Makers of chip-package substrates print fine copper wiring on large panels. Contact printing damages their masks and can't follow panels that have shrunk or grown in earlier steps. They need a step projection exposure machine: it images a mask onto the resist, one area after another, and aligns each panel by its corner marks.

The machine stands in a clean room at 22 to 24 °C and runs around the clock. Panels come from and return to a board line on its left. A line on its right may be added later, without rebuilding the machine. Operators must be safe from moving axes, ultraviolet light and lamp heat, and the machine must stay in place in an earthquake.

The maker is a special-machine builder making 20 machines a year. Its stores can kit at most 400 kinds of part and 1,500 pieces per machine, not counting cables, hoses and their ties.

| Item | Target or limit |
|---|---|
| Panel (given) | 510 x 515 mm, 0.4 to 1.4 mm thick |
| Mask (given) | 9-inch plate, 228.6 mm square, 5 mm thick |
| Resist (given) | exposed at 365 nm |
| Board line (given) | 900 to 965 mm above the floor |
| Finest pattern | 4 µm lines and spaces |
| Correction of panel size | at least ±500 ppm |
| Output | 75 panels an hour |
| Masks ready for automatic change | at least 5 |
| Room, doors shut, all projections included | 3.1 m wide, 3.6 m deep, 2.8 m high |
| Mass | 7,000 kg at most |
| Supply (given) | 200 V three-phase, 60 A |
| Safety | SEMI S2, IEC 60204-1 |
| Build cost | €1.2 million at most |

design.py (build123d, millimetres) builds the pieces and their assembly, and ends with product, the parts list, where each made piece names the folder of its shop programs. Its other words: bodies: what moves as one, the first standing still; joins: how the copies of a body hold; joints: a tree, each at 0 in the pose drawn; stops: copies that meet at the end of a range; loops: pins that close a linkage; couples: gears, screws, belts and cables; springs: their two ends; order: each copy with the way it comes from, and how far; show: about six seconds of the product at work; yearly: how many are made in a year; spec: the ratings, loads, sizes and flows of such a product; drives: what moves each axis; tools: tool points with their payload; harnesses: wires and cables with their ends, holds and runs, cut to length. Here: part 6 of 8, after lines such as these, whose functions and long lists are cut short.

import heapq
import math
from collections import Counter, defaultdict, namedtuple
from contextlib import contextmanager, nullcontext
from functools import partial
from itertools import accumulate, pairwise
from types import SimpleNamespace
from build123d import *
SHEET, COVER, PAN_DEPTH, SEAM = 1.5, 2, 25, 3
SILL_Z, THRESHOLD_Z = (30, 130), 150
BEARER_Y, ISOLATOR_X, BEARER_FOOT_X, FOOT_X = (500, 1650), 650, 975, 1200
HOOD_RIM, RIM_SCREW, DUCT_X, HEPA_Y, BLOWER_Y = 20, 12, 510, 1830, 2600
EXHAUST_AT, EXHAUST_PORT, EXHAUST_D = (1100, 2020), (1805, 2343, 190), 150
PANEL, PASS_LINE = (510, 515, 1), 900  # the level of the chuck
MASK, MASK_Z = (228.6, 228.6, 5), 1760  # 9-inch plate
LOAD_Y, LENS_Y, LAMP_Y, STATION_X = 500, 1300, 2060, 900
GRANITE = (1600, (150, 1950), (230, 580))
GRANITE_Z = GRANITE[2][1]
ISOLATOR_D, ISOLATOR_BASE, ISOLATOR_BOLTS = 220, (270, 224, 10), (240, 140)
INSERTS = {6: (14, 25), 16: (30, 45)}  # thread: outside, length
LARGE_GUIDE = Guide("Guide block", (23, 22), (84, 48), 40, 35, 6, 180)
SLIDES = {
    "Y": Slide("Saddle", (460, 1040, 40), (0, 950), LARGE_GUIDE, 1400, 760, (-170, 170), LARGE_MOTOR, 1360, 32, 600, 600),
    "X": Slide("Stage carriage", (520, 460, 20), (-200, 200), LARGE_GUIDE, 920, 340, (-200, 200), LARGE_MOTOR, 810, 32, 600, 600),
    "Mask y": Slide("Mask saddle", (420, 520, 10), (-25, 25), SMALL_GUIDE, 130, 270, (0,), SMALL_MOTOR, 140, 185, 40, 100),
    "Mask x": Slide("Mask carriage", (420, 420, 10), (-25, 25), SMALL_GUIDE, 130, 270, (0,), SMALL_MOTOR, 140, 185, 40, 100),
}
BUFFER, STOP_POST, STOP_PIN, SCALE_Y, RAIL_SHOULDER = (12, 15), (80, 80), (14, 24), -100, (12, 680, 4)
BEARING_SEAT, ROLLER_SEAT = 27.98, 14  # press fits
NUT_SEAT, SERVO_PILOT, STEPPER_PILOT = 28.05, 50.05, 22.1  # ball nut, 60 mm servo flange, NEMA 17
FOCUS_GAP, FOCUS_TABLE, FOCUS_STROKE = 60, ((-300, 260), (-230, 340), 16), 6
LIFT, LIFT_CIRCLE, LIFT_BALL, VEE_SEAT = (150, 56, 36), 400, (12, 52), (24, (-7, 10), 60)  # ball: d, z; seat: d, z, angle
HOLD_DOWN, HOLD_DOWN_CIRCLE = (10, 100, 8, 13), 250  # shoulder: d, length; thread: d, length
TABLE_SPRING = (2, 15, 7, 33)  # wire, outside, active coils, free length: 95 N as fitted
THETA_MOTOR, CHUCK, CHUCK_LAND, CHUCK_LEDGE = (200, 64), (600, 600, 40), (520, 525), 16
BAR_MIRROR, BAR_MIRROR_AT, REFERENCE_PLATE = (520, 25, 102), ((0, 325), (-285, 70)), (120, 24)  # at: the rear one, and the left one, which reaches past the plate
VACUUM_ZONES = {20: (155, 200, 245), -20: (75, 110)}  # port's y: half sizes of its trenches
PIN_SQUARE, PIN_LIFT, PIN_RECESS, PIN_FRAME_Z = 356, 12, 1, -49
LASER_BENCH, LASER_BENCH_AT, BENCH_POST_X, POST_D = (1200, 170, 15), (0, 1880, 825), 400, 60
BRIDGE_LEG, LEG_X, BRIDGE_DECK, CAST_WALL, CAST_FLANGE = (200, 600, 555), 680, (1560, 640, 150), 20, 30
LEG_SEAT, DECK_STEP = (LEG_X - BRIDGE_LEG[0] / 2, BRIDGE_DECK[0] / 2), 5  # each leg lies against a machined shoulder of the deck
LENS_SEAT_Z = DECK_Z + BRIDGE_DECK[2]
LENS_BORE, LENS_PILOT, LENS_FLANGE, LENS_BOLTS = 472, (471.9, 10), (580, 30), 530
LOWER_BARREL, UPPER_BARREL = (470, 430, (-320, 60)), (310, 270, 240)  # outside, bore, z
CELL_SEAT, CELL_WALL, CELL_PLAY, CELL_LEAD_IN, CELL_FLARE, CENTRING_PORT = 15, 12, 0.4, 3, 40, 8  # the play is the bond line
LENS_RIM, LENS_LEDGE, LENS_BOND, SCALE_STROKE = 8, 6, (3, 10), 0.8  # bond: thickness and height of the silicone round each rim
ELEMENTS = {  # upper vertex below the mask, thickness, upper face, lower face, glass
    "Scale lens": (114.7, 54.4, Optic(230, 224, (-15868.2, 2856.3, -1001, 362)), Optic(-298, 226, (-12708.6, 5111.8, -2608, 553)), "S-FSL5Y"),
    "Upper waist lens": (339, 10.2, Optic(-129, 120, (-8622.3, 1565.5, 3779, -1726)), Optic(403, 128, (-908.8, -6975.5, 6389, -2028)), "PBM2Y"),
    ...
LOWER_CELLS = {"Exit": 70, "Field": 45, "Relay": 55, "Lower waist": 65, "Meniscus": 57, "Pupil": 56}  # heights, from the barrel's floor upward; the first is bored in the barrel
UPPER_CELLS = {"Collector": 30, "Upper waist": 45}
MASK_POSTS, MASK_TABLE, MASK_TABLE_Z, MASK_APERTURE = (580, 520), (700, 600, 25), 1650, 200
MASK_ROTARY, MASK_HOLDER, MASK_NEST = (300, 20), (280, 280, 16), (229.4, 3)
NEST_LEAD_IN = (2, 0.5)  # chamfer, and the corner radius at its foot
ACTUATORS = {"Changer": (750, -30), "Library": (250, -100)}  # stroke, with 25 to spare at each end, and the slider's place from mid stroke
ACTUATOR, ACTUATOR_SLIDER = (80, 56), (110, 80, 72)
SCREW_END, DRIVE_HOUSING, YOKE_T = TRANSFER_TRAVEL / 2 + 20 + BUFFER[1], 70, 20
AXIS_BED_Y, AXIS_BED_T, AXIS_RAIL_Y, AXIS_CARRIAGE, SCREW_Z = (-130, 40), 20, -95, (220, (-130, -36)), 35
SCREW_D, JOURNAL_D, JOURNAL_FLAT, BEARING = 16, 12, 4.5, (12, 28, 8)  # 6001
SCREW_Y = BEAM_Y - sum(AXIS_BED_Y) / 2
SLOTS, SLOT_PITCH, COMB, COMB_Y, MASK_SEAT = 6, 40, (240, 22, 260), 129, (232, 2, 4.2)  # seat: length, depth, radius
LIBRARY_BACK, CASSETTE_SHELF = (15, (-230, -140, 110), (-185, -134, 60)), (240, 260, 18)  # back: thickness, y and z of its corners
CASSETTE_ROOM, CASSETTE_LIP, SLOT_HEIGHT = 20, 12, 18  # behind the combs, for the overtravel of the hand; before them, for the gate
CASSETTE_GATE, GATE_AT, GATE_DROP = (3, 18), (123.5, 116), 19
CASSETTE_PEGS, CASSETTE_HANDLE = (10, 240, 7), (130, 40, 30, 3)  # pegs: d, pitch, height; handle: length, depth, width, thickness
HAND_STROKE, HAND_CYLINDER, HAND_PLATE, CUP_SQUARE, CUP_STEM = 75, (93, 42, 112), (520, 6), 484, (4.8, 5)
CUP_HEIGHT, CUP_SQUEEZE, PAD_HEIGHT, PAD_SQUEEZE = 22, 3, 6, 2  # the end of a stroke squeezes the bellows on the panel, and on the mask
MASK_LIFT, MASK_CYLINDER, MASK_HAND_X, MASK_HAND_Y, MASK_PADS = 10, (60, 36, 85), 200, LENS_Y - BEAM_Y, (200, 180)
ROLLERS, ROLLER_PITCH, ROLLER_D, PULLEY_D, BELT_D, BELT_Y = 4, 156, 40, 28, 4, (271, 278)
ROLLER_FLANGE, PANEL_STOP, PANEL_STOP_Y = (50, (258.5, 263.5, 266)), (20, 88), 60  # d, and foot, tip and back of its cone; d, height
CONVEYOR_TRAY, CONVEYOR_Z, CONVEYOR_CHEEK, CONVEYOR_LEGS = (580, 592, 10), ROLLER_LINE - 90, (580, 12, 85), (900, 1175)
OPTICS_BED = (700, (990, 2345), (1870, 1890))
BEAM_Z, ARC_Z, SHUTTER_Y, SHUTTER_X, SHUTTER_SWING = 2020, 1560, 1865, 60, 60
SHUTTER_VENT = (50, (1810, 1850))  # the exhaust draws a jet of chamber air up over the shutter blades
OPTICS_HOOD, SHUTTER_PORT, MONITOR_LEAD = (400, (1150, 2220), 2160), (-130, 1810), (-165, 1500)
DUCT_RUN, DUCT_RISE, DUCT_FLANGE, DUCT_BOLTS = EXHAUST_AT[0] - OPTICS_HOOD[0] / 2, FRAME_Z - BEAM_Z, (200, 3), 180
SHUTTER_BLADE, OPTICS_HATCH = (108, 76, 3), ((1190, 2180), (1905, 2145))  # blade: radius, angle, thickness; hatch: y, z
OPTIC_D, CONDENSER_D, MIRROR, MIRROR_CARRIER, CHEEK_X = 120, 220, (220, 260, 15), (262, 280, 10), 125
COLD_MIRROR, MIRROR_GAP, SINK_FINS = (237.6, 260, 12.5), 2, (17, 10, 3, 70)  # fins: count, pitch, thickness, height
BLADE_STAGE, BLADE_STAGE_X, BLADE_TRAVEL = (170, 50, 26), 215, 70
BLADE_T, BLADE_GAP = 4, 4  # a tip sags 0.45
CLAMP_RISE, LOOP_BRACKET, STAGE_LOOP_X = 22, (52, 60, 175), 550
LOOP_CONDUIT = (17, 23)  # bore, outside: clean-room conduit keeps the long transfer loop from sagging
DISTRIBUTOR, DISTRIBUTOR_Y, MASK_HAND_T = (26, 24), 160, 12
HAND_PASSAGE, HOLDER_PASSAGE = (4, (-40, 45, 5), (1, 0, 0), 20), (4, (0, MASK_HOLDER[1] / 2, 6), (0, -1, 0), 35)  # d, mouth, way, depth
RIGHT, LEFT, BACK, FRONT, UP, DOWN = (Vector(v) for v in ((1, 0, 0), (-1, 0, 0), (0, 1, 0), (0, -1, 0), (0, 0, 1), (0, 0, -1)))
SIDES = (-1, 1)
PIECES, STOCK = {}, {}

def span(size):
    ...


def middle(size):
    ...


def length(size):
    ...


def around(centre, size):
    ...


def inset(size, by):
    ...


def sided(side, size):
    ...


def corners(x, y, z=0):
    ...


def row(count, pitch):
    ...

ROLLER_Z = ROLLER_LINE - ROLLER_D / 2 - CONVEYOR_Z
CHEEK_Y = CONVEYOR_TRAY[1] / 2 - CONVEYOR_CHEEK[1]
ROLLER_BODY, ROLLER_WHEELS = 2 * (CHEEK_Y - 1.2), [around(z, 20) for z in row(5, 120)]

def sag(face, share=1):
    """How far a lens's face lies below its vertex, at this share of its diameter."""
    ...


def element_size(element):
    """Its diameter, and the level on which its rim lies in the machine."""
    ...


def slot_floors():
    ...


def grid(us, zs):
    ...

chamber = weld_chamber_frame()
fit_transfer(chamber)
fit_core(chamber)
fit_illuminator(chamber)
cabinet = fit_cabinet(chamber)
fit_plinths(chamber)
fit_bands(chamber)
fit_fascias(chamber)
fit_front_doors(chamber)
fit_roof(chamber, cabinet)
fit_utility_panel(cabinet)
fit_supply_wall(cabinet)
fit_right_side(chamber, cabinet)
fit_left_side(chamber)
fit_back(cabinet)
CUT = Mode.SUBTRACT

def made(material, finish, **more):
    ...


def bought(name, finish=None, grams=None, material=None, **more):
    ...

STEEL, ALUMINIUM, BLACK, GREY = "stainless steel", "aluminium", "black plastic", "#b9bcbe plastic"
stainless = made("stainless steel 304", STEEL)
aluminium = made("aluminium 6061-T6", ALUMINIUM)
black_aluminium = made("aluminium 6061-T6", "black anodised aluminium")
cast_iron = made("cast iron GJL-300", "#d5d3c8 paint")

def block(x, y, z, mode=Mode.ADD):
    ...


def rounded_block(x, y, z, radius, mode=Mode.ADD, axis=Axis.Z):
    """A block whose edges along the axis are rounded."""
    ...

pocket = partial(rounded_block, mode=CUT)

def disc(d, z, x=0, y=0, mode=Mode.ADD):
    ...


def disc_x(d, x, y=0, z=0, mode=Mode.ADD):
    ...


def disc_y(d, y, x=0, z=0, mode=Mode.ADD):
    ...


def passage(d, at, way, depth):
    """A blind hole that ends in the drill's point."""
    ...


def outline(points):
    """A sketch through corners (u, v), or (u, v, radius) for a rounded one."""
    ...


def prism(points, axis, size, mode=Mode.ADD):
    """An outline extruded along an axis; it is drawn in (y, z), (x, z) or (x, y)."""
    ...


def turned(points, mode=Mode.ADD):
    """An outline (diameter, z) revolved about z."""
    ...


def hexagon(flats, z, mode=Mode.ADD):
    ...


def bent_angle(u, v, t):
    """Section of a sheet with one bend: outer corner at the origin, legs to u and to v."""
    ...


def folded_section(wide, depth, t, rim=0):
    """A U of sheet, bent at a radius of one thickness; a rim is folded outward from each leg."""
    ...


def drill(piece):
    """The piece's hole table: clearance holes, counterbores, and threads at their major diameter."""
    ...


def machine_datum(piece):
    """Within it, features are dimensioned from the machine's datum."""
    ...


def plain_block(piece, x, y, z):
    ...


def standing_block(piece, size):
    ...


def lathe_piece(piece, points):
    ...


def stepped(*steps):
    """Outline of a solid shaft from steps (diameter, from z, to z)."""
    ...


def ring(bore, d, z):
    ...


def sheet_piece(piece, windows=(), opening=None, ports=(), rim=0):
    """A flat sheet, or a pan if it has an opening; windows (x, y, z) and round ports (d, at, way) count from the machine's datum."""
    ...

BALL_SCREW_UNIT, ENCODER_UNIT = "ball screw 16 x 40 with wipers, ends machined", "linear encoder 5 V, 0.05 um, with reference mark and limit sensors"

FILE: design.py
@bought("stop post M16 with a cellular urethane sleeve 80, 40 J", "#c9a03c plastic", 650)
def make_stop_post():
    return lathe_piece("Stop post", stepped((16, -20, 0), (40, 0, 12), (30, 12, 36), (STOP_POST[0], 36, STOP_POST[1])))


@bought("urethane-tipped stop bolt M6", "#c9a03c plastic", 8)
def make_buffer():
    return lathe_piece("Buffer", stepped((6, -8, 0), (BUFFER[0], 0, BUFFER[1])))


@bought("inductive limit sensor 24 V, range 10 on all metals, M6 stud", BLACK, 10)
def make_limit_sensor():  # trips halfway between station and buffer
    return lathe_piece("Limit sensor", stepped((6, -8, 0), (BUFFER[0], 0, BUFFER[1] - 5)))


def loop_clamp(piece, d):
    with BuildPart() as part:
        turned(stepped((6, -7, 0), (10, 0, CLAMP_RISE)))
        disc_x(d, 14, z=CLAMP_RISE)
        block(14, d + 14, around(CLAMP_RISE, 5))
        drill(piece)
    return part.part


@bought("rubber-lined cable clamp 20 on an M6 stud", STEEL, 36)
def make_carriage_loop_clamp():
    return loop_clamp("Carriage loop clamp", 27)


@bought("rubber-lined cable clamp 23 on an M6 stud", STEEL, 44)
def make_large_loop_clamp():
    return loop_clamp("Large loop clamp", LOOP_CONDUIT[1] + 7)


@bought("rubber-lined cable clamp 10 on an M6 stud", STEEL, 25)
def make_changer_loop_clamp():
    return loop_clamp("Changer loop clamp", 16)


@stainless
def make_loop_bracket():
    reach, wide, high = LOOP_BRACKET
    with BuildPart() as part:
        prism([(u, v + high, *radius) for u, v, *radius in bent_angle(reach, -high, 3)], "y", wide)
        drill("Loop bracket")
    return part.part


@bought("urethane-sleeved stop pin 14, M6", "#c9a03c plastic", 15)
def make_stop_pin():
    return lathe_piece("Stop pin", stepped((6, -8, 0), (STOP_PIN[0], 0, STOP_PIN[1])))


@bought("BEARING 6001")
def make_bearing_inner_ring():
    return lathe_piece("Bearing inner ring", ring(BEARING[0], 17.1, (0, BEARING[2])))


@bought("BEARING 6001")
def make_bearing_outer_ring():
    return lathe_piece("Bearing outer ring", ring(17.2, BEARING[1], (0, BEARING[2])))


@bought(BALL_SCREW_UNIT, "steel", 1450)
def make_ball_screw():
    end, seat = SCREW_END, JOURNAL_D + 0.01
    return lathe_piece("Ball screw", stepped((JOURNAL_D, -end - 36, -end - 10), (seat, -end - 10, -end), (SCREW_D, -end, end), (seat, end, end + 10)))


CHANGER_UNIT = "electric slide actuator 750, lead 10, servo motor 200 V 100 W, with limit switches"
LIBRARY_UNIT = "electric slide actuator 250, lead 5, servo motor 200 V 100 W with brake, with limit switches"


def actuator_case(name):
    (wide, high), slot = ACTUATOR, ACTUATORS[name][0] + ACTUATOR_SLIDER[0]
    end = slot / 2 + 45
    with BuildPart() as part:
        rounded_block(2 * end, wide, (0, high), 3, axis=Axis.X)
        rounded_block((-end - 45, -end), 56, (2, high - 2), 4, axis=Axis.X)
        rounded_block((-end - 150, -end), 40, around(high / 2, 40), 6, axis=Axis.X)
        block(slot, 20.1, (30, high), CUT)
        block(slot, 40.1, (14.95, 45.05), CUT)
        drill(f"{name} actuator")
    return part.part


def actuator_slider(name):
    long, wide, top = ACTUATOR_SLIDER
    x = around(ACTUATORS[name][1], long)
    with BuildPart() as part:
        block(x, wide, (ACTUATOR[1] + 1, top))
        block(x, 20, (30, top))
        block(x, 40, (15, 45))
        drill(f"{name} slider")
    return part.part


@bought(CHANGER_UNIT, ALUMINIUM, 7500)
def make_changer_actuator():
    return actuator_case("Changer")


@bought(CHANGER_UNIT, BLACK, 900)
def make_changer_slider():
    return actuator_slider("Changer")


@bought(LIBRARY_UNIT, ALUMINIUM, 4200)
def make_library_actuator():
    return actuator_case("Library")


@bought(LIBRARY_UNIT, BLACK, 900)
def make_library_slider():
    return actuator_slider("Library")


@aluminium
def make_transfer_bed():
    return plain_block("Transfer bed", 2 * SCREW_END + 200, AXIS_BED_Y, (-AXIS_BED_T, 0))


@aluminium
def make_transfer_yoke():
    (inner, outer), (front, back), tip = around(STATION_X / 2, 80), AXIS_CARRIAGE[1], LOAD_Y - SCREW_Y - 25
    half = [(outer, back, 10), (outer, tip, 10), (inner, tip, 10), (inner, front, 40)]
    with BuildPart() as part:
        prism(half + [(-x, y, r) for x, y, r in half[::-1]], "z", (0, YOKE_T))
        drill("Transfer yoke")
    return part.part


@bought(BALL_SCREW_UNIT, "steel", 190)
def make_ball_nut():
    with BuildPart() as part:
        disc(28, (-34, 0))
        rounded_block(48, 30, (0, 8), 10)
        disc(SCREW_D + 0.06, (-34, 8), mode=CUT)
        drill("Ball nut")
    return part.part


@aluminium
def make_nut_bracket():
    (low, top), (under, over) = around(SCREW_Z, 50), (24, LARGE_GUIDE.height)
    with BuildPart() as part:
        prism([(29, low), (29, top), (-29, top), (-29, over, 6.5), (-62, over), (-62, under), (-29, under, 6.5), (-29, low)], "x", 40)
        disc_x(NUT_SEAT, 40, z=SCREW_Z, mode=CUT)
        drill("Nut bracket")
    return part.part


@aluminium
def make_drive_housing():
    with BuildPart() as part:
        block((-DRIVE_HOUSING, 0), 64, (0, 2 * SCREW_Z))
        block((12 - DRIVE_HOUSING, -16), 64, (12, 2 * SCREW_Z), CUT)
        disc_x(SERVO_PILOT, (-DRIVE_HOUSING, 12 - DRIVE_HOUSING), z=SCREW_Z, mode=CUT)
        disc_x(BEARING_SEAT, (-BEARING[2], 0), z=SCREW_Z, mode=CUT)
        disc_x(24, (-20, 0), z=SCREW_Z, mode=CUT)
        drill("Drive housing")
    return part.part


@aluminium
def make_end_housing():
    with BuildPart() as part:
        prism([(0, 0), (44, 0), (44, 12), (16, 12), (16, 58), (0, 58)], "y", 64)
        disc_x(BEARING_SEAT, (0, BEARING[2]), z=SCREW_Z, mode=CUT)
        disc_x(24, (0, 20), z=SCREW_Z, mode=CUT)
        drill("End housing")
    return part.part


@bought("disc coupling 12 / 14 with clamp hubs", ALUMINIUM, 50)
def make_coupling():
    return lathe_piece("Coupling", [(14, 0), (30, 0), (30, 13), (26, 13), (26, 21), (30, 21), (30, 34), (JOURNAL_D, 34), (JOURNAL_D, 16), (14, 16)])


SERVO_UNIT = "servo motor 200 V 400 W, 1.27 N m, with encoder"


@bought(SERVO_UNIT, BLACK, 1250)
def make_servo_case():
    with BuildPart() as part:
        rounded_block(60, 60, (-8, 0), 4)
        turned(stepped((52, -110, -82), (60, -82, 0), (50, 0, 3)))
        block(22, (-40, -20), (-78, -54))
        disc(14.1, (-40, 3), mode=CUT)
        drill("Servo case")
    return part.part


@bought(SERVO_UNIT, "steel", 95)
def make_servo_shaft():
    return lathe_piece("Servo shaft", stepped((14, -39.9, 30)))


def guided_cylinder(size):
    wide, _, high = size
    block(*size[:2], (0, high))
    for x in row(3, wide / 3):
        disc(10.06, (2, high), x, mode=CUT)


def guided_rod(size, out):
    wide, deep, high = size
    block(wide - 2, deep - 2, (high + out + 2, high + out + 12))
    for x in row(3, wide / 3):
        disc(10, (out + 2, high + out + 2), x)


def stepper_case(piece, shaft):
    """NEMA 17."""
    with BuildPart() as part:
        rounded_block(42, 42, (-48, 0), 5)
        disc(22, (0, 2))
        disc(shaft + 0.06, (-30, 2), mode=CUT)
        drill(piece)
    return part.part


# ================================================================ pieces: panel handling
HAND_CYLINDER_UNIT, GEAR_MOTOR_UNIT = "guided air cylinder 25 x 75 with end lock and reed switches", "reversible gear motor 24 V 30 W, 1 N m, hollow D-shaft with clamp hub"


@bought(HAND_CYLINDER_UNIT, ALUMINIUM, 900)
def make_hand_cylinder():
    with BuildPart() as part:
        with Locations(Rot(180, 0, 0)):
            guided_cylinder(HAND_CYLINDER)
        drill("Hand cylinder")
    return part.part


@bought(HAND_CYLINDER_UNIT, "steel", 400)
def make_hand_cylinder_rod():
    with BuildPart() as part:
        with Locations(Rot(180, 0, 0)):
            guided_rod(HAND_CYLINDER, 0)
        drill("Hand cylinder rod")
    return part.part


@aluminium
def make_hand_plate():
    side, thick = HAND_PLATE
    with BuildPart() as part:
        rounded_block(side, side, (0, thick), 12)
        with GridLocations(255, 255, 2, 2):
            pocket(205, 205, (0, thick), 30)
        drill("Hand plate")
    return part.part


@bought("bellows suction cup 20, silicone, on an M6 stem for a banjo fitting", "#3f6fb5 plastic", 12)
def make_suction_cup():
    (stem, port), thick = CUP_STEM, HAND_PLATE[1]
    with BuildPart() as part:
        turned([(0, -thick - 2 * port), (stem, -thick - 2 * port), (stem, -thick), (6, -thick), (6, 0), (11, 0), (11, 9), (20, 13), (12, 17), (20, CUP_HEIGHT),
                (18, CUP_HEIGHT), (9, 17), (16, 13), (8, 10), (2, 10), (2, -thick - port - 2), (0, -thick - port - 2)])
        disc_x(1.5, stem, z=-thick - port, mode=CUT)
    return part.part


@bought("push-in distributor, one 6 mm and four 4 mm ports, M6 stud", GREY, 14)
def make_vacuum_distributor():
    wide, high = DISTRIBUTOR
    with BuildPart() as part:
        disc(6, (-6, 0))
        rounded_block(wide, wide, (0, high), 2)
        disc_y(6, (-wide / 2, 9), z=high / 2, mode=CUT)
        for y in row(2, 10):
            disc_x(4, wide, y, high / 2, CUT)
    return part.part


@aluminium
def make_conveyor_tray():
    with BuildPart() as part:
        block(*CONVEYOR_TRAY[:2], (0, CONVEYOR_TRAY[2]))
        with GridLocations(280, 0, 2, 1):
            pocket(200, 480, (0, CONVEYOR_TRAY[2]), 20)  # lets the clean air fall
        drill("Conveyor tray")
    return part.part


@aluminium
def make_conveyor_cheek():
    long, thick, high = CONVEYOR_CHEEK
    with BuildPart() as part:
        block(long, (0, thick), (CONVEYOR_TRAY[2], CONVEYOR_TRAY[2] + high))
        for x in row(ROLLERS, ROLLER_PITCH):
            disc_y(ROLLER_SEAT, (0, thick), x, ROLLER_Z, CUT)
        drill("Conveyor cheek")
    return part.part


@made("aluminium 6061-T6", "#55585a anodised aluminium")
def make_roller():
    body, journal = ROLLER_BODY / 2, CHEEK_Y + CONVEYOR_CHEEK[1]
    flange, (foot, tip, back) = ROLLER_FLANGE
    with BuildPart() as part:
        turned(stepped((JOURNAL_D, -journal - 26, -body), (PULLEY_D + BELT_D, -body, body), (JOURNAL_D, body, journal)))
        for z in ROLLER_WHEELS:
            disc(ROLLER_D, z)
        for s in SIDES:  # the cones centre the panel
            turned([(0, s * foot), (ROLLER_D, s * foot), (flange, s * tip), (flange, s * back), (0, s * back)])
        for z in BELT_Y:
            turned(ring(PULLEY_D - BELT_D, 2 * PULLEY_D, around(z, BELT_D + 0.4)), CUT)
        block((JOURNAL_FLAT, JOURNAL_D), JOURNAL_D, (-journal - 26, -journal), CUT)
    return part.part


@bought("dry-running flanged bush 12 x 14 x 12", "#d9c979 plastic", 1, "acetal (POM)")
def make_roller_bush():  # the roller's shoulder keeps its flange against the cheek
    bore, outside = JOURNAL_D + 0.16, ROLLER_SEAT + 0.08  # pressed in, it runs with 0.07 of play
    return lathe_piece("Roller bush", [(bore, -1), (20, -1), (20, 0), (outside, 0), (outside, 12), (bore, 12)])


@bought("round belt 4, polyurethane, welded endless in place, 8% stretch", "#3f9a56 plastic", 6, "rubber PU")
def make_round_belt():
    with BuildPart() as part:
        with BuildSketch(Plane.YZ):
            with Locations((PULLEY_D / 2, 0)):
                Circle(BELT_D / 2)
        sweep(path=outline([(x, y, PULLEY_D / 2 - 0.01) for x, y, _ in (corners(ROLLER_PITCH + PULLEY_D, PULLEY_D)[k] for k in (0, 1, 3, 2))]).outer_wire())
    return part.part


@bought(GEAR_MOTOR_UNIT, BLACK, 900)
def make_gear_motor_case():
    with BuildPart() as part:
        rounded_block(86, 50, (0, 6), 6)
        rounded_block(60, 60, (6, 44), 6)
        disc(54, (44, 84))
        disc(22.1, (0, 30), mode=CUT)
        drill("Gear motor case")
    return part.part


@bought(GEAR_MOTOR_UNIT, "steel", 60)
def make_gear_motor_hub():
    with BuildPart() as part:
        turned(ring(JOURNAL_D, 22, (1, 29.9)))
        block((JOURNAL_FLAT, 8), 10, (1, 29.9))
    return part.part


@bought("diffuse photo sensor M12, 24 V", BLACK, 25)
def make_panel_sensor():
    return lathe_piece("Panel sensor", stepped((12, -8, 0), (18, 0, 5), (12, 5, 50)))


@made("PEEK ESD", BLACK)
def make_panel_stop():
    d, high = PANEL_STOP
    return lathe_piece("Panel stop", [*stepped((10, -CONVEYOR_TRAY[2], 0), (d, 0, high - 2))[:-1], (d - 4, high), (0, high)])


# ================================================================ pieces: base and stage
@bought("air spring isolator with levelling valve, piston 200, 15 kN at 0.48 MPa", "#35507a paint", 11000)
def make_air_isolator():
    high = GRANITE[2][0] - SILL_Z[1]
    with BuildPart() as part:
        rounded_block(*ISOLATOR_BASE[:2], (0, ISOLATOR_BASE[2]), 12)
        turned(stepped((ISOLATOR_D, ISOLATOR_BASE[2], high - 22), (200, high - 22, high - 12), (ISOLATOR_D, high - 12, high)))
        turned([(0, high), (30, high), (30, high + 6), (20, high + 15), (0, high + 15)])  # the cone leads the stone onto its place
        drill("Air isolator")
    return part.part


@made("granite", "black granite")
def make_granite_base():
    with BuildPart() as part:
        with machine_datum("Granite base"):
            block(*GRANITE)
            for x, y in grid(span(2 * ISOLATOR_X), BEARER_Y):
                disc(31, (GRANITE[2][0], GRANITE[2][0] + 20), x, y, CUT)
            for x, y in grid(span(GRANITE[0]), inset(GRANITE[1], 500)):
                disc_x(50, around(x, 300), y, middle(GRANITE[2]), CUT)  # for lifting pins
        drill("Granite base")
    return part.part


def granite_insert(d):
    return lathe_piece(f"Insert m{d}", stepped((INSERTS[d][0], -INSERTS[d][1], 0)))


@bought("bonded insert M6 for granite", STEEL, 25, "stainless steel 304")
def make_insert_m6():
    return granite_insert(6)


@bought("bonded insert M16 for granite", STEEL, 180, "stainless steel 304")
def make_insert_m16():
    return granite_insert(16)


@made("aluminium tooling plate", ALUMINIUM)
def make_saddle():
    x, y, z = SLIDES["Y"].size
    with BuildPart() as part:
        rounded_block(x, y, (0, z), 15)
        datum, (wide, long, high) = (SLIDES["X"].gauge + LARGE_GUIDE.rail_size[0]) / 2, RAIL_SHOULDER
        block((datum, datum + wide), long, (z, z + high))  # the master rail is pressed against it; on the lapped granite a straightedge serves
        drill("Saddle")
    return part.part


@made("aluminium tooling plate", ALUMINIUM)
def make_stage_carriage():
    x, y, z = SLIDES["X"].size
    with BuildPart() as part:
        rounded_block(x, y, (0, z), 15)
        drill("Stage carriage")
    return part.part


LIFT_UNIT = "wedge lift actuator 24 V 20 W, stroke 6, 600 N, with preloaded crossed rollers, brake, home sensor and ball tip"


@bought(LIFT_UNIT, BLACK, 1300)
def make_focus_lift():
    x, y, high = LIFT
    with BuildPart() as part:
        rounded_block(x, y, (0, high), 4)
        block(60.04, 40.04, (10, high), CUT)
        drill("Focus lift")
    return part.part


@bought(LIFT_UNIT, "steel", 450)
def make_focus_lift_head():
    d, z = LIFT_BALL
    with BuildPart() as part:
        block(60, 40, (10 + FOCUS_STROKE / 2, LIFT[2] + FOCUS_STROKE))
        disc(8, (LIFT[2], z))
        with Locations((0, 0, z)):
            Sphere(d / 2)
    return part.part


@bought("kinematic vee seat 24, 60 degrees, hardened and lapped", "steel", 50, "stainless steel 440C")
def make_vee_seat():
    (d, z, angle), (ball, ball_z) = VEE_SEAT, LIFT_BALL
    apex = ball_z - FOCUS_GAP + ball / 2 / math.sin(math.radians(angle / 2))
    half = (apex - z[0]) * math.tan(math.radians(angle / 2))
    with BuildPart() as part:
        disc(d, z)
        prism([(-half, z[0]), (half, z[0]), (0, apex)], "x", d, CUT)
    return part.part


@made("spring steel", "steel")
def make_table_spring():
    wire, d, *_ = TABLE_SPRING
    return lathe_piece("Table spring", ring(d - 2 * wire, d, (0, HOLD_DOWN[1] - FOCUS_GAP - FOCUS_TABLE[2])))


@bought("shoulder screw 10 x 100, M8, to ISO 7379", STEEL, 75, "stainless steel 304")
def make_spring_bolt():
    shoulder, long, d, thread = HOLD_DOWN
    with BuildPart() as part:
        turned(stepped((d, -thread, 0), (shoulder, 0, long), (16, long, long + 7)))
        hexagon(5, (long + 3, long + 7), CUT)
    return part.part


@made("aluminium tooling plate", ALUMINIUM)
def make_focus_table():
    (x, y, z), (d, (_, deep), _) = FOCUS_TABLE, VEE_SEAT
    with BuildPart() as part:
        rounded_block(x, y, (0, z), 15)
        with PolarLocations(LIFT_CIRCLE / 2, 3, 90):
            disc(d + 0.1, (0, deep), mode=CUT)
        drill("Focus table")
    return part.part


THETA_UNIT, PIN_CYLINDER_UNIT = "direct drive motor 200 V, 20 N m, with crossed roller bearing and encoder", "single-acting compact air cylinder 16 x 12, pull type, extended by its spring"


@bought(THETA_UNIT, BLACK, 6500)
def make_theta_motor_case():
    d, high = THETA_MOTOR
    return lathe_piece("Theta motor case", [(50, 0), (d, 0), (d, high - 8), (150.1, high - 8), (150.1, 20), (50, 20)])


@bought(THETA_UNIT, "steel", 3000)
def make_theta_rotor():
    return lathe_piece("Theta rotor", ring(50, 150, (20, THETA_MOTOR[1])))


@made("aluminium 6061-T6", "#55585a anodised aluminium")
def make_chuck():
    x, y, top = CHUCK
    trench, passage = (top - 1, top), CHUCK_LEDGE / 2
    with BuildPart() as part:
        rounded_block((-CHUCK_LAND[0] / 2, x / 2), y, (0, CHUCK_LEDGE), 10)
        rounded_block(*CHUCK_LAND, (0, top), 5)
        for port_y, halves in VACUUM_ZONES.items():
            with BuildSketch(Plane.XY.offset(top)):
                for half in halves[::-1]:
                    RectangleRounded(2 * half + 4, 2 * half + 4, 12)
                    RectangleRounded(2 * half - 4, 2 * half - 4, 8, mode=CUT)
            extrude(amount=-length(trench), mode=CUT)
            block((halves[0], halves[-1]), around(port_y, 4), trench, CUT)
            disc(3, (passage, top), halves[1], port_y, CUT)
            disc_x(5, (halves[1] - 4, x / 2), port_y, passage, CUT)
        with GridLocations(PIN_SQUARE, PIN_SQUARE, 2, 2):
            disc(8, (0, top), mode=CUT)
        drill("Chuck")
    return part.part


@bought(PIN_CYLINDER_UNIT, ALUMINIUM, 80)
def make_pin_cylinder():
    with BuildPart() as part:
        rounded_block(38, 38, (0, 30), 3)
        disc(8.06, (2, 30), mode=CUT)
        drill("Pin cylinder")
    return part.part


@bought(PIN_CYLINDER_UNIT, "steel", 10)
def make_pin_cylinder_rod():
    return lathe_piece("Pin cylinder rod", stepped((8, 2 + PIN_LIFT, -PIN_FRAME_Z - 5)))


@aluminium
def make_pin_frame():
    with BuildPart() as part:
        rounded_block(PIN_SQUARE + 34, PIN_SQUARE + 34, (0, 5), 15)
        pocket(PIN_SQUARE - 34, PIN_SQUARE - 34, (0, 5), 15)
        drill("Pin frame")
    return part.part


@made("PEEK ESD", BLACK)
def make_lift_pin():
    high = CHUCK[2] - PIN_RECESS - PIN_FRAME_Z - 5
    return lathe_piece("Lift pin", [(0, -5), (4, -5), (4, 0), (7.8, 0), (7.8, high - 1), (5.8, high), (0, high)])


@bought("push-in fitting M6 for 4 mm hose", "nickel", 6)
def make_vacuum_fitting():
    return lathe_piece("Vacuum fitting", [(3, -5), (6, -5), (6, 0), (11, 0), (11, 17), (4, 17), (4, 4), (3, 4)])


@bought("interferometer bar mirror 520, glass ceramic", "chrome", 3350, "glass")
def make_bar_mirror():
    return standing_block("Bar mirror", BAR_MIRROR)


@bought("aerial image and dose sensor 24 V: slits and marks in chrome on quartz, over ultraviolet photodiodes", "chrome", 150, "glass")
def make_reference_plate():  # the slits in its middle reach the whole field, the marks at its ends all four cameras
    top = CHUCK[2] - CHUCK_LEDGE
    with BuildPart() as part:
        block(*REFERENCE_PLATE, (0, top - 2))
        with GridLocations(REFERENCE_PLATE[0] / 2 - 10, 0, 3, 1):
            block(16, 16, (top - 2, top))
    return part.part


@bought("package substrate panel 510 x 515", "copper", 520, prop=True)
def make_panel():
    return standing_block("Panel", PANEL)


def threaded_post(piece, d, long, high):
    return lathe_piece(piece, stepped((d, -long, 0), (POST_D, 0, high)))


@made("steel C45", "nickel")
def make_bench_post():
    return threaded_post("Bench post", 16, 20, LASER_BENCH_AT[2] - GRANITE_Z)


@black_aluminium
def make_laser_bench():
    return standing_block("Laser bench", LASER_BENCH)


def footed_case(x, y, z, foot, reach):
    """A case with a foot flange that stands out at both ends in x."""
    block(x + 2 * reach, y, (0, foot))
    rounded_block(x, y, (foot, z), 4)


@bought("helium-neon interferometer laser 24 V 30 W", GREY, 3400)
def make_laser_head():
    with BuildPart() as part:
        footed_case(360, 106, 110, 8, 18)
        disc_x(14, (-180, -170), z=47, mode=CUT)
        drill("Laser head")
    return part.part


def optic_cube(piece):
    with BuildPart() as part:
        footed_case(50, 50, 68, 8, 15)
        for side in SIDES:
            disc_x(22, around(side * 25, 6), z=47, mode=CUT)
            disc_y(22, around(side * 25, 6), z=47, mode=CUT)
        disc(22, (65, 68), mode=CUT)
        drill(piece)
    return part.part


@bought("beam splitter cube in its mount", STEEL, 300)
def make_beam_splitter():
    return optic_cube("Beam splitter")


@bought("plane mirror interferometer with receiver", STEEL, 450)
def make_interferometer():
    return optic_cube("Interferometer")


# ================================================================ pieces: bridge and lens
CAST_BAYS = ((-280, -120), (-100, 100), (120, 280))  # rooms between the ribs, in y


@cast_iron
def make_bridge_leg():
    x, y, z = BRIDGE_LEG
    with BuildPart() as part:
        rounded_block(x, y, (0, z), 8)
        for room in CAST_BAYS:
            pocket((CAST_WALL - x / 2, x), room, inset((0, z), CAST_FLANGE), 15, axis=Axis.X)
        disc_y(60, y, 10, z - 130, CUT)  # for a sling
        drill("Bridge leg")
    return part.part


@cast_iron
def make_bridge_deck():
    x, y, z = BRIDGE_DECK
    with BuildPart() as part:
        rounded_block(x, y, (0, z), 15)
        for room_x, step_up in (((10, 340), 0), ((360, 570), 0), ((590, x / 2 - CAST_WALL), DECK_STEP)):
            for room_y in ((CAST_WALL - y / 2, CAST_BAYS[0][1]), CAST_BAYS[1], (CAST_BAYS[2][0], y / 2 - CAST_WALL)):
                for side in SIDES:
                    pocket(sided(side, room_x), room_y, (step_up + CAST_FLANGE, z), 15)
        disc(LENS_FLANGE[0], (0, z))
        with GridLocations(MASK_POSTS[0] + 20, MASK_POSTS[1] + 20, 2, 2):
            rounded_block(90, 90, (0, z), 15)
        disc(LENS_BORE, (0, z), mode=CUT)
        for side in SIDES:
            block(sided(side, LEG_SEAT), y, (0, DECK_STEP), CUT)
            disc_y(50, y, side * 465, 90, CUT)  # for slings
        drill("Bridge deck")
    return part.part


@bought("alignment camera with telecentric lens and ring light, power over Ethernet, 48 V 6 W", BLACK, 550)
def make_alignment_camera():
    with BuildPart() as part:
        footed_case(48, 48, 60, 8, 16)
        turned(stepped((30, 60, 140), (52, 140, 158)))
        disc(22, (150, 158), mode=CUT)
        drill("Alignment camera")
    return part.part


@bought("confocal height sensor 24 V, 40 mm stand-off, on an M12 stud", BLACK, 450)
def make_focus_sensor():  # maps the panel on its way to the lens
    return lathe_piece("Focus sensor", [*stepped((12, -15, 0), (40, 0, 60), (27, 60, 150), (36, 150, 190))[:-1], (28, 190), (28, 186), (0, 186)])


def barrel_floor(cells, bore, level, floor):
    """From the shoulder that carries the cells, over the seat of the lowest element, to the underside."""
    (name, high), (bond, bond_high) = next(iter(cells.items())), LENS_BOND
    d, seat = element_size(f"{name} lens")
    inside, clear, well, seat, under = bore - 2 * CELL_WALL, d - 2 * LENS_LEDGE, d + 2 * bond, seat - level, floor - CELL_SEAT
    web = [(inside, seat + bond_high), (well, seat + bond_high)] * (well < inside)
    return [(bore, floor + high), (inside, floor + high), *web, (well, seat), (clear, seat), (clear, seat - 1), (clear + seat - under, under)]


@black_aluminium
def make_lower_barrel():
    (d, bore, (low, top)), (flange, thick) = LOWER_BARREL, LENS_FLANGE
    pilot, deep = LENS_PILOT
    return lathe_piece("Lower barrel", [(d - 20, low), (d, low + 10), (d, -deep - 4), (pilot, -deep), (pilot, 0), (flange, 0), (flange, thick),
                                        (d, thick), (d, top), (bore + 2, top), (bore, top - 2), *barrel_floor(LOWER_CELLS, bore, LENS_SEAT_Z, low + CELL_SEAT)])


@black_aluminium
def make_upper_barrel():
    (d, bore, top), (flange, socket, (_, foot)) = UPPER_BARREL, LOWER_BARREL
    return lathe_piece("Upper barrel", [(socket - 34, 0), (socket - 34, -CELL_SEAT), (socket - 0.06, -CELL_SEAT), (socket - 0.06, 0), (flange, 0),
                                        (flange, CELL_SEAT), (d, CELL_SEAT), (d, top), (bore + 2, top), (bore, top - 2), *barrel_floor(UPPER_CELLS, bore, LENS_SEAT_Z + foot, CELL_SEAT)])


def cell_bores(piece):
    """The bore above the element's ledge, and the one below it, which opens like the light; each runs from its end of the cell."""
    (bore, high, d, seat), (bond, bond_high) = STOCK[piece], LENS_BOND
    inside, clear, well, under = bore - 2 * CELL_WALL, d - 2 * LENS_LEDGE, d + 2 * bond, seat - CELL_WALL
    return ([(inside, high), (inside, seat + bond_high), (well, seat + bond_high), (well, seat), (clear, seat), (clear, seat - 1)],
            [(inside, 0), (inside, under), (clear + CELL_FLARE, under), (clear, seat - 1)])

def lens_cell(piece):
    """A spacer ring with a web that carries the element."""
    (bore, high, *_), (above, below) = STOCK[piece], cell_bores(piece)
    outside = bore - CELL_PLAY
    return lathe_piece(piece, [(outside - CELL_LEAD_IN, 0), (outside, CELL_LEAD_IN), (outside, high), *above, *below[-2::-1]])


@black_aluminium
def make_field_cell():
    return lens_cell("Field cell")


@black_aluminium
def make_lower_waist_cell():
    return lens_cell("Lower waist cell")


@black_aluminium
def make_meniscus_cell():
    return lens_cell("Meniscus cell")


@black_aluminium
def make_pupil_cell():
    return lens_cell("Pupil cell")


@black_aluminium
def make_upper_waist_cell():
    return lens_cell("Upper waist cell")


@black_aluminium
def make_relay_cell():
    return lens_cell("Relay cell")


SHIFTER_UNIT = "hollow piezo motor stage 24 V 5 W on flexures, stroke 0.8, 150 N, with encoder"


@bought(SHIFTER_UNIT, BLACK, 2300)
def make_lens_shifter():
    d, bore, _ = UPPER_BARREL
    return lathe_piece("Lens shifter", [(236, 0), (d, 0), (d, 36), (bore + 0.1, 36), (bore + 0.1, 10), (236, 10)])


@bought(SHIFTER_UNIT, BLACK, 1200)
def make_lens_shifter_ring():
    (d, level), (bond, bond_high), (_, bore, lid), foot = element_size("Scale lens"), LENS_BOND, UPPER_BARREL, 10 + SCALE_STROKE / 2
    seat, clear = level - LENS_SEAT_Z - LOWER_BARREL[2][1] - lid, d - 2 * LENS_LEDGE
    return lathe_piece("Lens shifter ring", [(clear, foot), (bore, foot), (bore, seat + bond_high), (d + 2 * bond, seat + bond_high), (d + 2 * bond, seat), (clear, seat)])


def lens(d, edge, below, above):
    """A spherical lens with a flat rim; each face stands out from the rim by its sag, or in if that is negative."""
    rim = d / 2 - 9
    with BuildPart() as part:
        with BuildSketch(Plane.XZ):
            with BuildLine():
                Polyline((rim, 0), (d / 2, 0), (d / 2, edge), (rim, edge))
                TangentArc((0, edge + above), (rim, edge), tangent=(1, 0))
                Line((0, edge + above), (0, -below))
                TangentArc((0, -below), (rim, 0), tangent=(1, 0))
            make_face()
        revolve(axis=Axis.Z)
    return part.part


def lens_element(piece):
    """Two polished faces and a flat rim, which stands on z = 0."""
    _, thick, upper, lower, _ = ELEMENTS[piece]
    edge = element_size(piece)[0] / 2
    below, above = ([(k / 12 * face.d / 2, sag(lower) + rise - sag(face, k / 12)) for k in range(13)] for face, rise in ((lower, 0), (upper, thick)))
    with BuildPart() as part:
        with BuildSketch(Plane.XZ):
            with BuildLine():
                Spline(below)
                Polyline(below[-1], (edge, 0), (edge, above[-1][1]), above[-1])
                Spline(above)
                Line(above[0], below[0])
            make_face()
        revolve(axis=Axis.Z)
    return part.part


@bought("aspheric biconvex lens 242, i-line glass S-FSL5Y, coated for 365 nm", "clear", 4100, "glass")
def make_scale_lens():
    return lens_element("Scale lens")


@bought("aspheric biconvex lens 158, i-line glass BAL35Y, coated for 365 nm", "clear", 1900, "glass")
def make_collector_lens():
    return lens_element("Collector lens")


@bought("aspheric biconcave lens 144, i-line glass PBM2Y, coated for 365 nm", "clear", 1400, "glass")
def make_upper_waist_lens():
    return lens_element("Upper waist lens")


@bought("aspheric meniscus lens 140, i-line glass S-FPL51Y, coated for 365 nm", "clear", 2200, "glass")
def make_pupil_lens():
    return lens_element("Pupil lens")


@bought("aspheric biconcave lens 300, fused silica, coated for 365 nm", "clear", 8400, "glass")
def make_relay_lens():
    return lens_element("Relay lens")


@bought("aspheric meniscus lens 108, i-line glass PBM2Y, coated for 365 nm", "clear", 1100, "glass")
def make_meniscus_lens():
    return lens_element("Meniscus lens")


@bought("aspheric meniscus lens 166, i-line glass PBL25Y, coated for 365 nm", "clear", 2100, "glass")
def make_lower_waist_lens():
    return lens_element("Lower waist lens")


@bought("aspheric biconvex lens 344, i-line glass PBM2Y, coated for 365 nm", "clear", 13000, "glass")
def make_field_lens():
    return lens_element("Field lens")


@bought("aspheric biconvex lens 394, i-line glass PBM2Y, coated for 365 nm", "clear", 14200, "glass")
def make_exit_lens():
    return lens_element("Exit lens")


# ================================================================ pieces: mask stage, changer and library
@made("steel C45", "nickel")
def make_mask_post():
    return threaded_post("Mask post", 16, 25, MASK_TABLE_Z - LENS_SEAT_Z)


def aperture_plate(piece, size):
    with BuildPart() as part:
        rounded_block(*size[:2], (0, size[2]), 15)
        pocket(MASK_APERTURE, MASK_APERTURE, (0, size[2]), 30)
        drill(piece)
    return part.part


@black_aluminium
def make_mask_table():
    return aperture_plate("Mask table", MASK_TABLE)


@black_aluminium
def make_mask_saddle():
    return aperture_plate("Mask saddle", SLIDES["Mask y"].size)


@black_aluminium
def make_mask_carriage():
    return aperture_plate("Mask carriage", SLIDES["Mask x"].size)


MASK_ROTARY_UNIT, MASK_CYLINDER_UNIT = "hollow direct drive motor 24 V, 3 N m, with bearing and encoder", "ball-guided air slide cylinder 16 x 10, moment 18 N m, with stroke adjusters and reed switches"


@bought(MASK_ROTARY_UNIT, BLACK, 1500)
def make_mask_rotary_case():
    return lathe_piece("Mask rotary case", [(240, 0), (MASK_ROTARY[0], 0), (MASK_ROTARY[0], 16), (260.1, 16), (260.1, 3), (240, 3)])


@bought(MASK_ROTARY_UNIT, "steel", 1600)
def make_mask_rotor():
    return lathe_piece("Mask rotor", ring(MASK_APERTURE + 10, 260, (3, MASK_ROTARY[1])))


@black_aluminium
def make_mask_holder():
    (x, y, top), (nest, deep), (lead, radius) = MASK_HOLDER, MASK_NEST, NEST_LEAD_IN
    groove = nest - 12
    with BuildPart() as part:
        rounded_block(x, y, (0, top), 20)
        block(nest, nest, (top - deep, top), CUT)
        with BuildSketch(Plane.XY.offset(top)):
            RectangleRounded(nest + 2 * lead, nest + 2 * lead, radius + lead)
        extrude(amount=-lead, taper=45, mode=CUT)
        with GridLocations(nest - 4, nest - 4, 2, 2):
            disc(8, (top - deep, top), mode=CUT)
        disc(MASK_APERTURE, (0, top), mode=CUT)
        with BuildSketch(Plane.XY.offset(top - deep)):
            RectangleRounded(groove + 3, groove + 3, 16)
            RectangleRounded(groove - 3, groove - 3, 13, mode=CUT)
        extrude(amount=-1, mode=CUT)
        disc(2.5, (6, top), y=groove / 2, mode=CUT)
        passage(*HOLDER_PASSAGE)
        drill("Mask holder")
    return part.part


@bought("photomask 9 inch, chrome on quartz", "chrome", 575, "glass", prop=True)
def make_mask():
    return standing_block("Mask", MASK)


@aluminium
def make_library_back():
    thick, (front, knee, back), (low, ledge, top) = LIBRARY_BACK
    with BuildPart() as part:
        prism([(front, low, 10), (back, low, 10), (back, ledge, 10), (knee, ledge, 10), (knee, top, 10), (front, top, 10)], "x", (-thick, 0))
        drill("Library back")
    return part.part


@aluminium
def make_cassette_shelf():
    (x, y, thick), (d, pitch, high) = CASSETTE_SHELF, CASSETTE_PEGS
    with BuildPart() as part:
        rounded_block((-x / 2, x / 2 + CASSETTE_LIP), y, (0, thick), 10)
        with GridLocations(0, pitch, 1, 2):
            disc(d - 0.3, (thick, thick + high))
        drill("Cassette shelf")
    return part.part


@made("aluminium 5052-H32", ALUMINIUM)
def make_cassette_shell():  # two of these make floor, back and lid; the combs are the sides
    long, high = COMB[0] + CASSETTE_ROOM, COMB[2] / 2 + COVER
    with BuildPart() as part:
        prism([(u + COMB[0] / 2 - long, v - high, *radius) for u, v, *radius in bent_angle(long + CASSETTE_LIP, high, COVER)], "y", 2 * COMB_Y)
        with Locations(*[(GATE_AT[0], s * GATE_AT[1], -high) for s in SIDES]):
            block(*(size + 0.6 for size in CASSETTE_GATE), (0, COVER), CUT)
        drill("Cassette shell")
    return part.part


@made("aluminium 5052-H32", ALUMINIUM)
def make_cassette_handle():
    long, deep, wide, thick = CASSETTE_HANDLE
    with BuildPart() as part:
        prism([(v - deep, u, *radius) for u, v, *radius in folded_section(long, deep, thick)], "y", wide)
    return part.part


@stainless
def make_cassette_gate():
    (thick, wide), top = CASSETTE_GATE, COMB[2] / 2 + COVER
    with BuildPart() as part:
        block(thick, wide, (-top, top + GATE_DROP))
        block(thick, wide + 8, (top + GATE_DROP, top + GATE_DROP + 8))  # the head lands on the lid
        for z in slot_floors():
            block(thick, (-wide / 2, 1), (z, z + SLOT_HEIGHT), CUT)
    return part.part


@made("acetal (POM)", "white plastic")
def make_library_comb():
    (long, thick, high), (seat, lip, radius) = COMB, MASK_SEAT
    with BuildPart() as part:
        block(long, (-thick, 0), high)
        for z in slot_floors():  # ramps at both ends centre the mask and keep it in
            end = [(seat / 2, z, radius), (seat / 2 + lip, z + lip), (long / 2, z + lip), (long / 2, z + SLOT_HEIGHT)]
            prism(end + [(-x, *rest) for x, *rest in end[::-1]], "y", (-thick, 8 - thick), CUT)
        drill("Library comb")
    return part.part


@bought(MASK_CYLINDER_UNIT, ALUMINIUM, 420)
def make_mask_cylinder():
    with BuildPart() as part:
        block(MASK_CYLINDER[0], 66, (0, 8))
        guided_cylinder(MASK_CYLINDER)
        drill("Mask cylinder")
    return part.part


@bought(MASK_CYLINDER_UNIT, "steel", 250)
def make_mask_cylinder_rod():
    with BuildPart() as part:
        guided_rod(MASK_CYLINDER, MASK_LIFT)
        drill("Mask cylinder rod")
    return part.part


def mask_hand_blank(thick, heel):
    tip, (near, far) = -MASK_HAND_X - 112, around(MASK_HAND_Y, 200)
    prism([(40, heel, 10), (40, MASK_HAND_Y, 30), (-60, far, 30), (tip, far, 10), (tip, near, 10), (-40, near, 40), (-40, heel, 10)], "z", (0, thick))
    pocket(around(-MASK_HAND_X, 160), around(MASK_HAND_Y, 140), (0, thick), 20)


@aluminium
def make_mask_hand():
    (_, port_y, port_z), feed_x, groove = HAND_PASSAGE[1], -24, (MASK_HAND_T - 2, MASK_HAND_T)
    with BuildPart() as part:
        mask_hand_blank(MASK_HAND_T, -22)
        with BuildSketch(Plane.XY.offset(MASK_HAND_T)):  # vacuum groove, closed by the lid
            with Locations((-MASK_HAND_X, MASK_HAND_Y)):
                RectangleRounded(MASK_PADS[0] + 5, MASK_PADS[1] + 5, 2.5)
                Rectangle(MASK_PADS[0] - 5, MASK_PADS[1] - 5, mode=CUT)
            for ends in pairwise([(feed_x, port_y), (feed_x, MASK_HAND_Y), (MASK_PADS[0] / 2 - MASK_HAND_X, MASK_HAND_Y)]):
                SlotCenterPoint(sum(map(Vector, ends), Vector()) / 2, ends[0], 5)
        extrude(amount=-length(groove), mode=CUT)
        for x, y, _ in corners(*MASK_PADS):
            disc(2, (0, MASK_HAND_T), x - MASK_HAND_X, y + MASK_HAND_Y, CUT)
        disc(3, (port_z, MASK_HAND_T), feed_x, port_y, CUT)
        passage(*HAND_PASSAGE)
        drill("Mask hand")
    return part.part


@stainless
def make_mask_hand_lid():
    with BuildPart() as part:
        mask_hand_blank(0.5, 25)
    return part.part


@bought("bellows vacuum pad 15, silicone, M5", "#3f6fb5 plastic", 3)
def make_mask_pad():
    return lathe_piece("Mask pad", [(2, -5), (5, -5), (5, 0), (10, 0), (14, 2), (10, 4), (15, PAD_HEIGHT), (13, PAD_HEIGHT), (8, 4), (11, 2), (2, 2)])


# ================================================================ pieces: illuminator
@black_aluminium
def make_optics_bed():
    z = OPTICS_BED[2]
    with BuildPart() as part:
        with machine_datum("Optics bed"):
            block(*OPTICS_BED)
            disc(CONDENSER_D - 16, z, y=LENS_Y, mode=CUT)
            disc(CONDENSER_D + 0.2, (z[1] - 10, z[1]), y=LENS_Y, mode=CUT)
            disc(230, z, y=LAMP_Y, mode=CUT)
            pocket(*SHUTTER_VENT, z, 10)
            disc(22, z, *SHUTTER_PORT, CUT)
            disc(12, z, *MONITOR_LEAD, CUT)
        drill("Optics bed")
    return part.part


@bought("condenser lens 220, fused silica", "clear", 1700, "glass")
def make_condenser():
    return lens(CONDENSER_D, 10, 4, 20)


@black_aluminium
def make_optic_mount():
    with BuildPart() as part:
        prism([(-80, OPTICS_BED[2][1] - BEAM_Z), (80, OPTICS_BED[2][1] - BEAM_Z), (80, 80, 30), (-80, 80, 30)], "z", 20)
        disc(OPTIC_D - 16, 20, mode=CUT)
        for seat in ((0, 10), (-10, -5)):
            disc(OPTIC_D + 0.2, seat, mode=CUT)
        drill("Optic mount")
    return part.part


@bought("collimator lens 120, fused silica", "clear", 300, "glass")
def make_collimator():
    return lens(OPTIC_D, 6, 8, 18.5)


@bought("interference band filter 120, 365 nm, 2 nm wide", "#6a4fb0 plastic", 125, "glass")
def make_band_filter():
    return lathe_piece("Band filter", stepped((OPTIC_D, 0, 5)))


@bought("fly's eye integrator, 5 x 5 silica lenslets", "clear", 520, "glass")
def make_integrator():
    with BuildPart() as part:
        disc(OPTIC_D, (0, 8))
        with GridLocations(14.5, 14.5, 5, 5):
            block(14, 14, (8, 38))
    return part.part


@black_aluminium
def make_mirror_cheek():
    foot, rise = OPTICS_BED[2][1] - BEAM_Z, MIRROR[2] * math.sqrt(2)
    with BuildPart() as part:
        prism([(-85, foot), (75, foot), (75, 75 + rise), (-85, rise - 85)], "x", 12)
        drill("Mirror cheek")
    return part.part


@black_aluminium
def make_mirror_carrier():
    return standing_block("Mirror carrier", MIRROR_CARRIER)


@made("aluminium 6063-T6", "black anodised aluminium")
def make_heat_sink():  # 0.7 m2 of fins along the exhaust's draught take 1 kW with a rise of 60 K
    (x, y, z), (count, pitch, thick, high), face = MIRROR_CARRIER, SINK_FINS, -MIRROR[2]
    with BuildPart() as part:
        block(x, y, (face - 3, z))
        block(x, COLD_MIRROR[1] + 1, (face, -MIRROR_GAP), CUT)
        block(x, COLD_MIRROR[1] - 10, (face - 3, 0), CUT)
        with GridLocations(0, pitch, 1, count):
            block(x, thick, (z, z + high))
        drill("Heat sink")
    return part.part


@bought("dielectric mirror 220 x 260 for 365 nm, passes 1%", "chrome", 1900, "glass")
def make_folding_mirror():
    return standing_block("Folding mirror", MIRROR)


@bought("integrating ultraviolet sensor 365 nm, 24 V, M12 nose", BLACK, 30)
def make_dose_monitor():  # totals the light that passes the folding mirror, and ends the shot
    return lathe_piece("Dose monitor", [(0, -6), (7, -6), (7, -9), *stepped((12, -9, 0), (22, 0, 26))[1:]])


@bought("cold mirror 220 x 260, passes over 500 nm", "chrome", 1900, "glass")
def make_cold_mirror():
    return standing_block("Cold mirror", COLD_MIRROR)


@black_aluminium
def make_shutter_wall():
    with BuildPart() as part:
        block(200, (-15, 0), (OPTICS_BED[2][1] - BEAM_Z, 90))
        disc_y(40, (-15, 0), mode=CUT)
        for x in span(2 * SHUTTER_X):
            disc_y(STEPPER_PILOT, (-15, 0), x, mode=CUT)
        drill("Shutter wall")
    return part.part


SHUTTER_UNIT, BLADE_UNIT = "stepper motor 24 V 20 W, 0.4 N m, with home sensor", "linear motor stage 24 V 15 W, stroke 70, with encoder and end stops"


@bought(SHUTTER_UNIT, BLACK, 330)
def make_shutter_motor():
    return stepper_case("Shutter motor", 5)


def flatted_shaft(turn):
    with BuildPart() as part:
        disc(5, (-29.9, 35))
        with Locations(Rot(0, 0, turn)):
            block((-3, -2), 5, (16, 35), CUT)
    return part.part


@bought(SHUTTER_UNIT, "steel", 10)
def make_shutter_shaft():
    return flatted_shaft(0)


SOLENOID_UNIT = "rotary solenoid 24 V 3 W, 60 degrees, 0.1 N m, with return spring and end stops"


@bought(SOLENOID_UNIT, "zinc steel", 380)
def make_shutter_solenoid():
    return stepper_case("Shutter solenoid", 5)


@bought(SOLENOID_UNIT, "steel", 10)
def make_solenoid_shaft():
    return flatted_shaft(180 - SHUTTER_SWING)


@aluminium
def make_shutter_blade():  # polished, to throw the light back; the wide sector gives what it absorbs to the vent's jet
    radius, angle, thick = SHUTTER_BLADE
    with BuildPart() as part:
        with BuildSketch() as plan:
            add(outline([(0, 0), *[(2 * radius, s * 2 * radius * math.tan(math.radians(angle / 2))) for s in SIDES]]))
            Circle(radius, mode=Mode.INTERSECT)
            Circle(8)
            fillet(plan.vertices().filter_by(lambda corner: abs(corner.Y) > 1), 5)
        extrude(amount=thick)
        disc(16, (0, 8))
        disc(5, (0, 8), mode=CUT)
        drill("Shutter blade")
    return part.part


@bought("ISO4026 M3x5")
def make_set_screw():
    with BuildPart() as part:
        turned([(0, -5), (2, -5), (3, -4.5), (3, 0), (0, 0)])
        hexagon(1.5, (-2, 0), CUT)
    return part.part


@bought(BLADE_UNIT, BLACK, 380)
def make_blade_stage():
    long, wide, _ = BLADE_STAGE
    with BuildPart() as part:
        block(long, wide, (-16, 0))
        block(wide + BLADE_TRAVEL, 12.1, (-16, -4), CUT)
        block(wide + BLADE_TRAVEL, 20.1, (-10.05, -3.95), CUT)
        drill("Blade stage")
    return part.part


@bought(BLADE_UNIT, ALUMINIUM, 110)
def make_blade_slider():
    _, wide, high = BLADE_STAGE
    x = around(BLADE_TRAVEL / 2, wide)
    with BuildPart() as part:
        block(x, wide, (-high, -16.5))
        block(x, 12, (-high, -4))
        block(x, 20, (-10, -4))
        drill("Blade slider")
    return part.part


@black_aluminium
def make_masking_blade():
    x, y = BLADE_TRAVEL / 2 - BLADE_STAGE_X, BLADE_TRAVEL / 2  # the corner that frames the field
    leg, wide = 2 * BLADE_TRAVEL + 10, BLADE_TRAVEL + 10
    with BuildPart() as part:
        prism([(x, y), (x, y - leg), (x + wide, y - leg), (25, -25), (25, 25), (x + wide, y + wide), (x - leg, y + wide), (x - leg, y)], "z", (-BLADE_T, 0))
        drill("Masking blade")
    return part.part


@black_aluminium
def make_blade_shim():
    return standing_block("Blade shim", (BLADE_STAGE[1], BLADE_STAGE[1], BLADE_T + BLADE_GAP))


@made("aluminium 5052-H32", "black anodised aluminium")
def make_optics_hood():
    return sheet_piece("Optics hood", [(around(-OPTICS_HOOD[0] / 2, 10), *(inset(size, 15) for size in OPTICS_HATCH))], DOWN,
                       ports=[(EXHAUST_D, (OPTICS_HOOD[0] / 2, EXHAUST_AT[1], BEAM_Z), RIGHT)], rim=HOOD_RIM)


@made("aluminium 5052-H32", "black anodised aluminium")
def make_optics_hatch():
    return sheet_piece("Optics hatch")


def mitred_tube(long):
    """One leg of the exhaust's elbow, from its flange to the corner."""
    d = EXHAUST_D + 2 * SHEET
    with BuildPart() as part:
        turned(ring(EXHAUST_D, d, (DUCT_FLANGE[1], long + d)))
        split(bisect_by=Plane((0, 0, long), z_dir=(1, 0, 1)), keep=Keep.BOTTOM)
    return part.part


@stainless
def make_exhaust_duct():
    return mitred_tube(DUCT_RUN)


@stainless
def make_exhaust_riser():
    return mitred_tube(DUCT_RISE)


@stainless
def make_duct_flange():
    return lathe_piece("Duct flange", ring(EXHAUST_D, DUCT_FLANGE[0], (0, DUCT_FLANGE[1])))
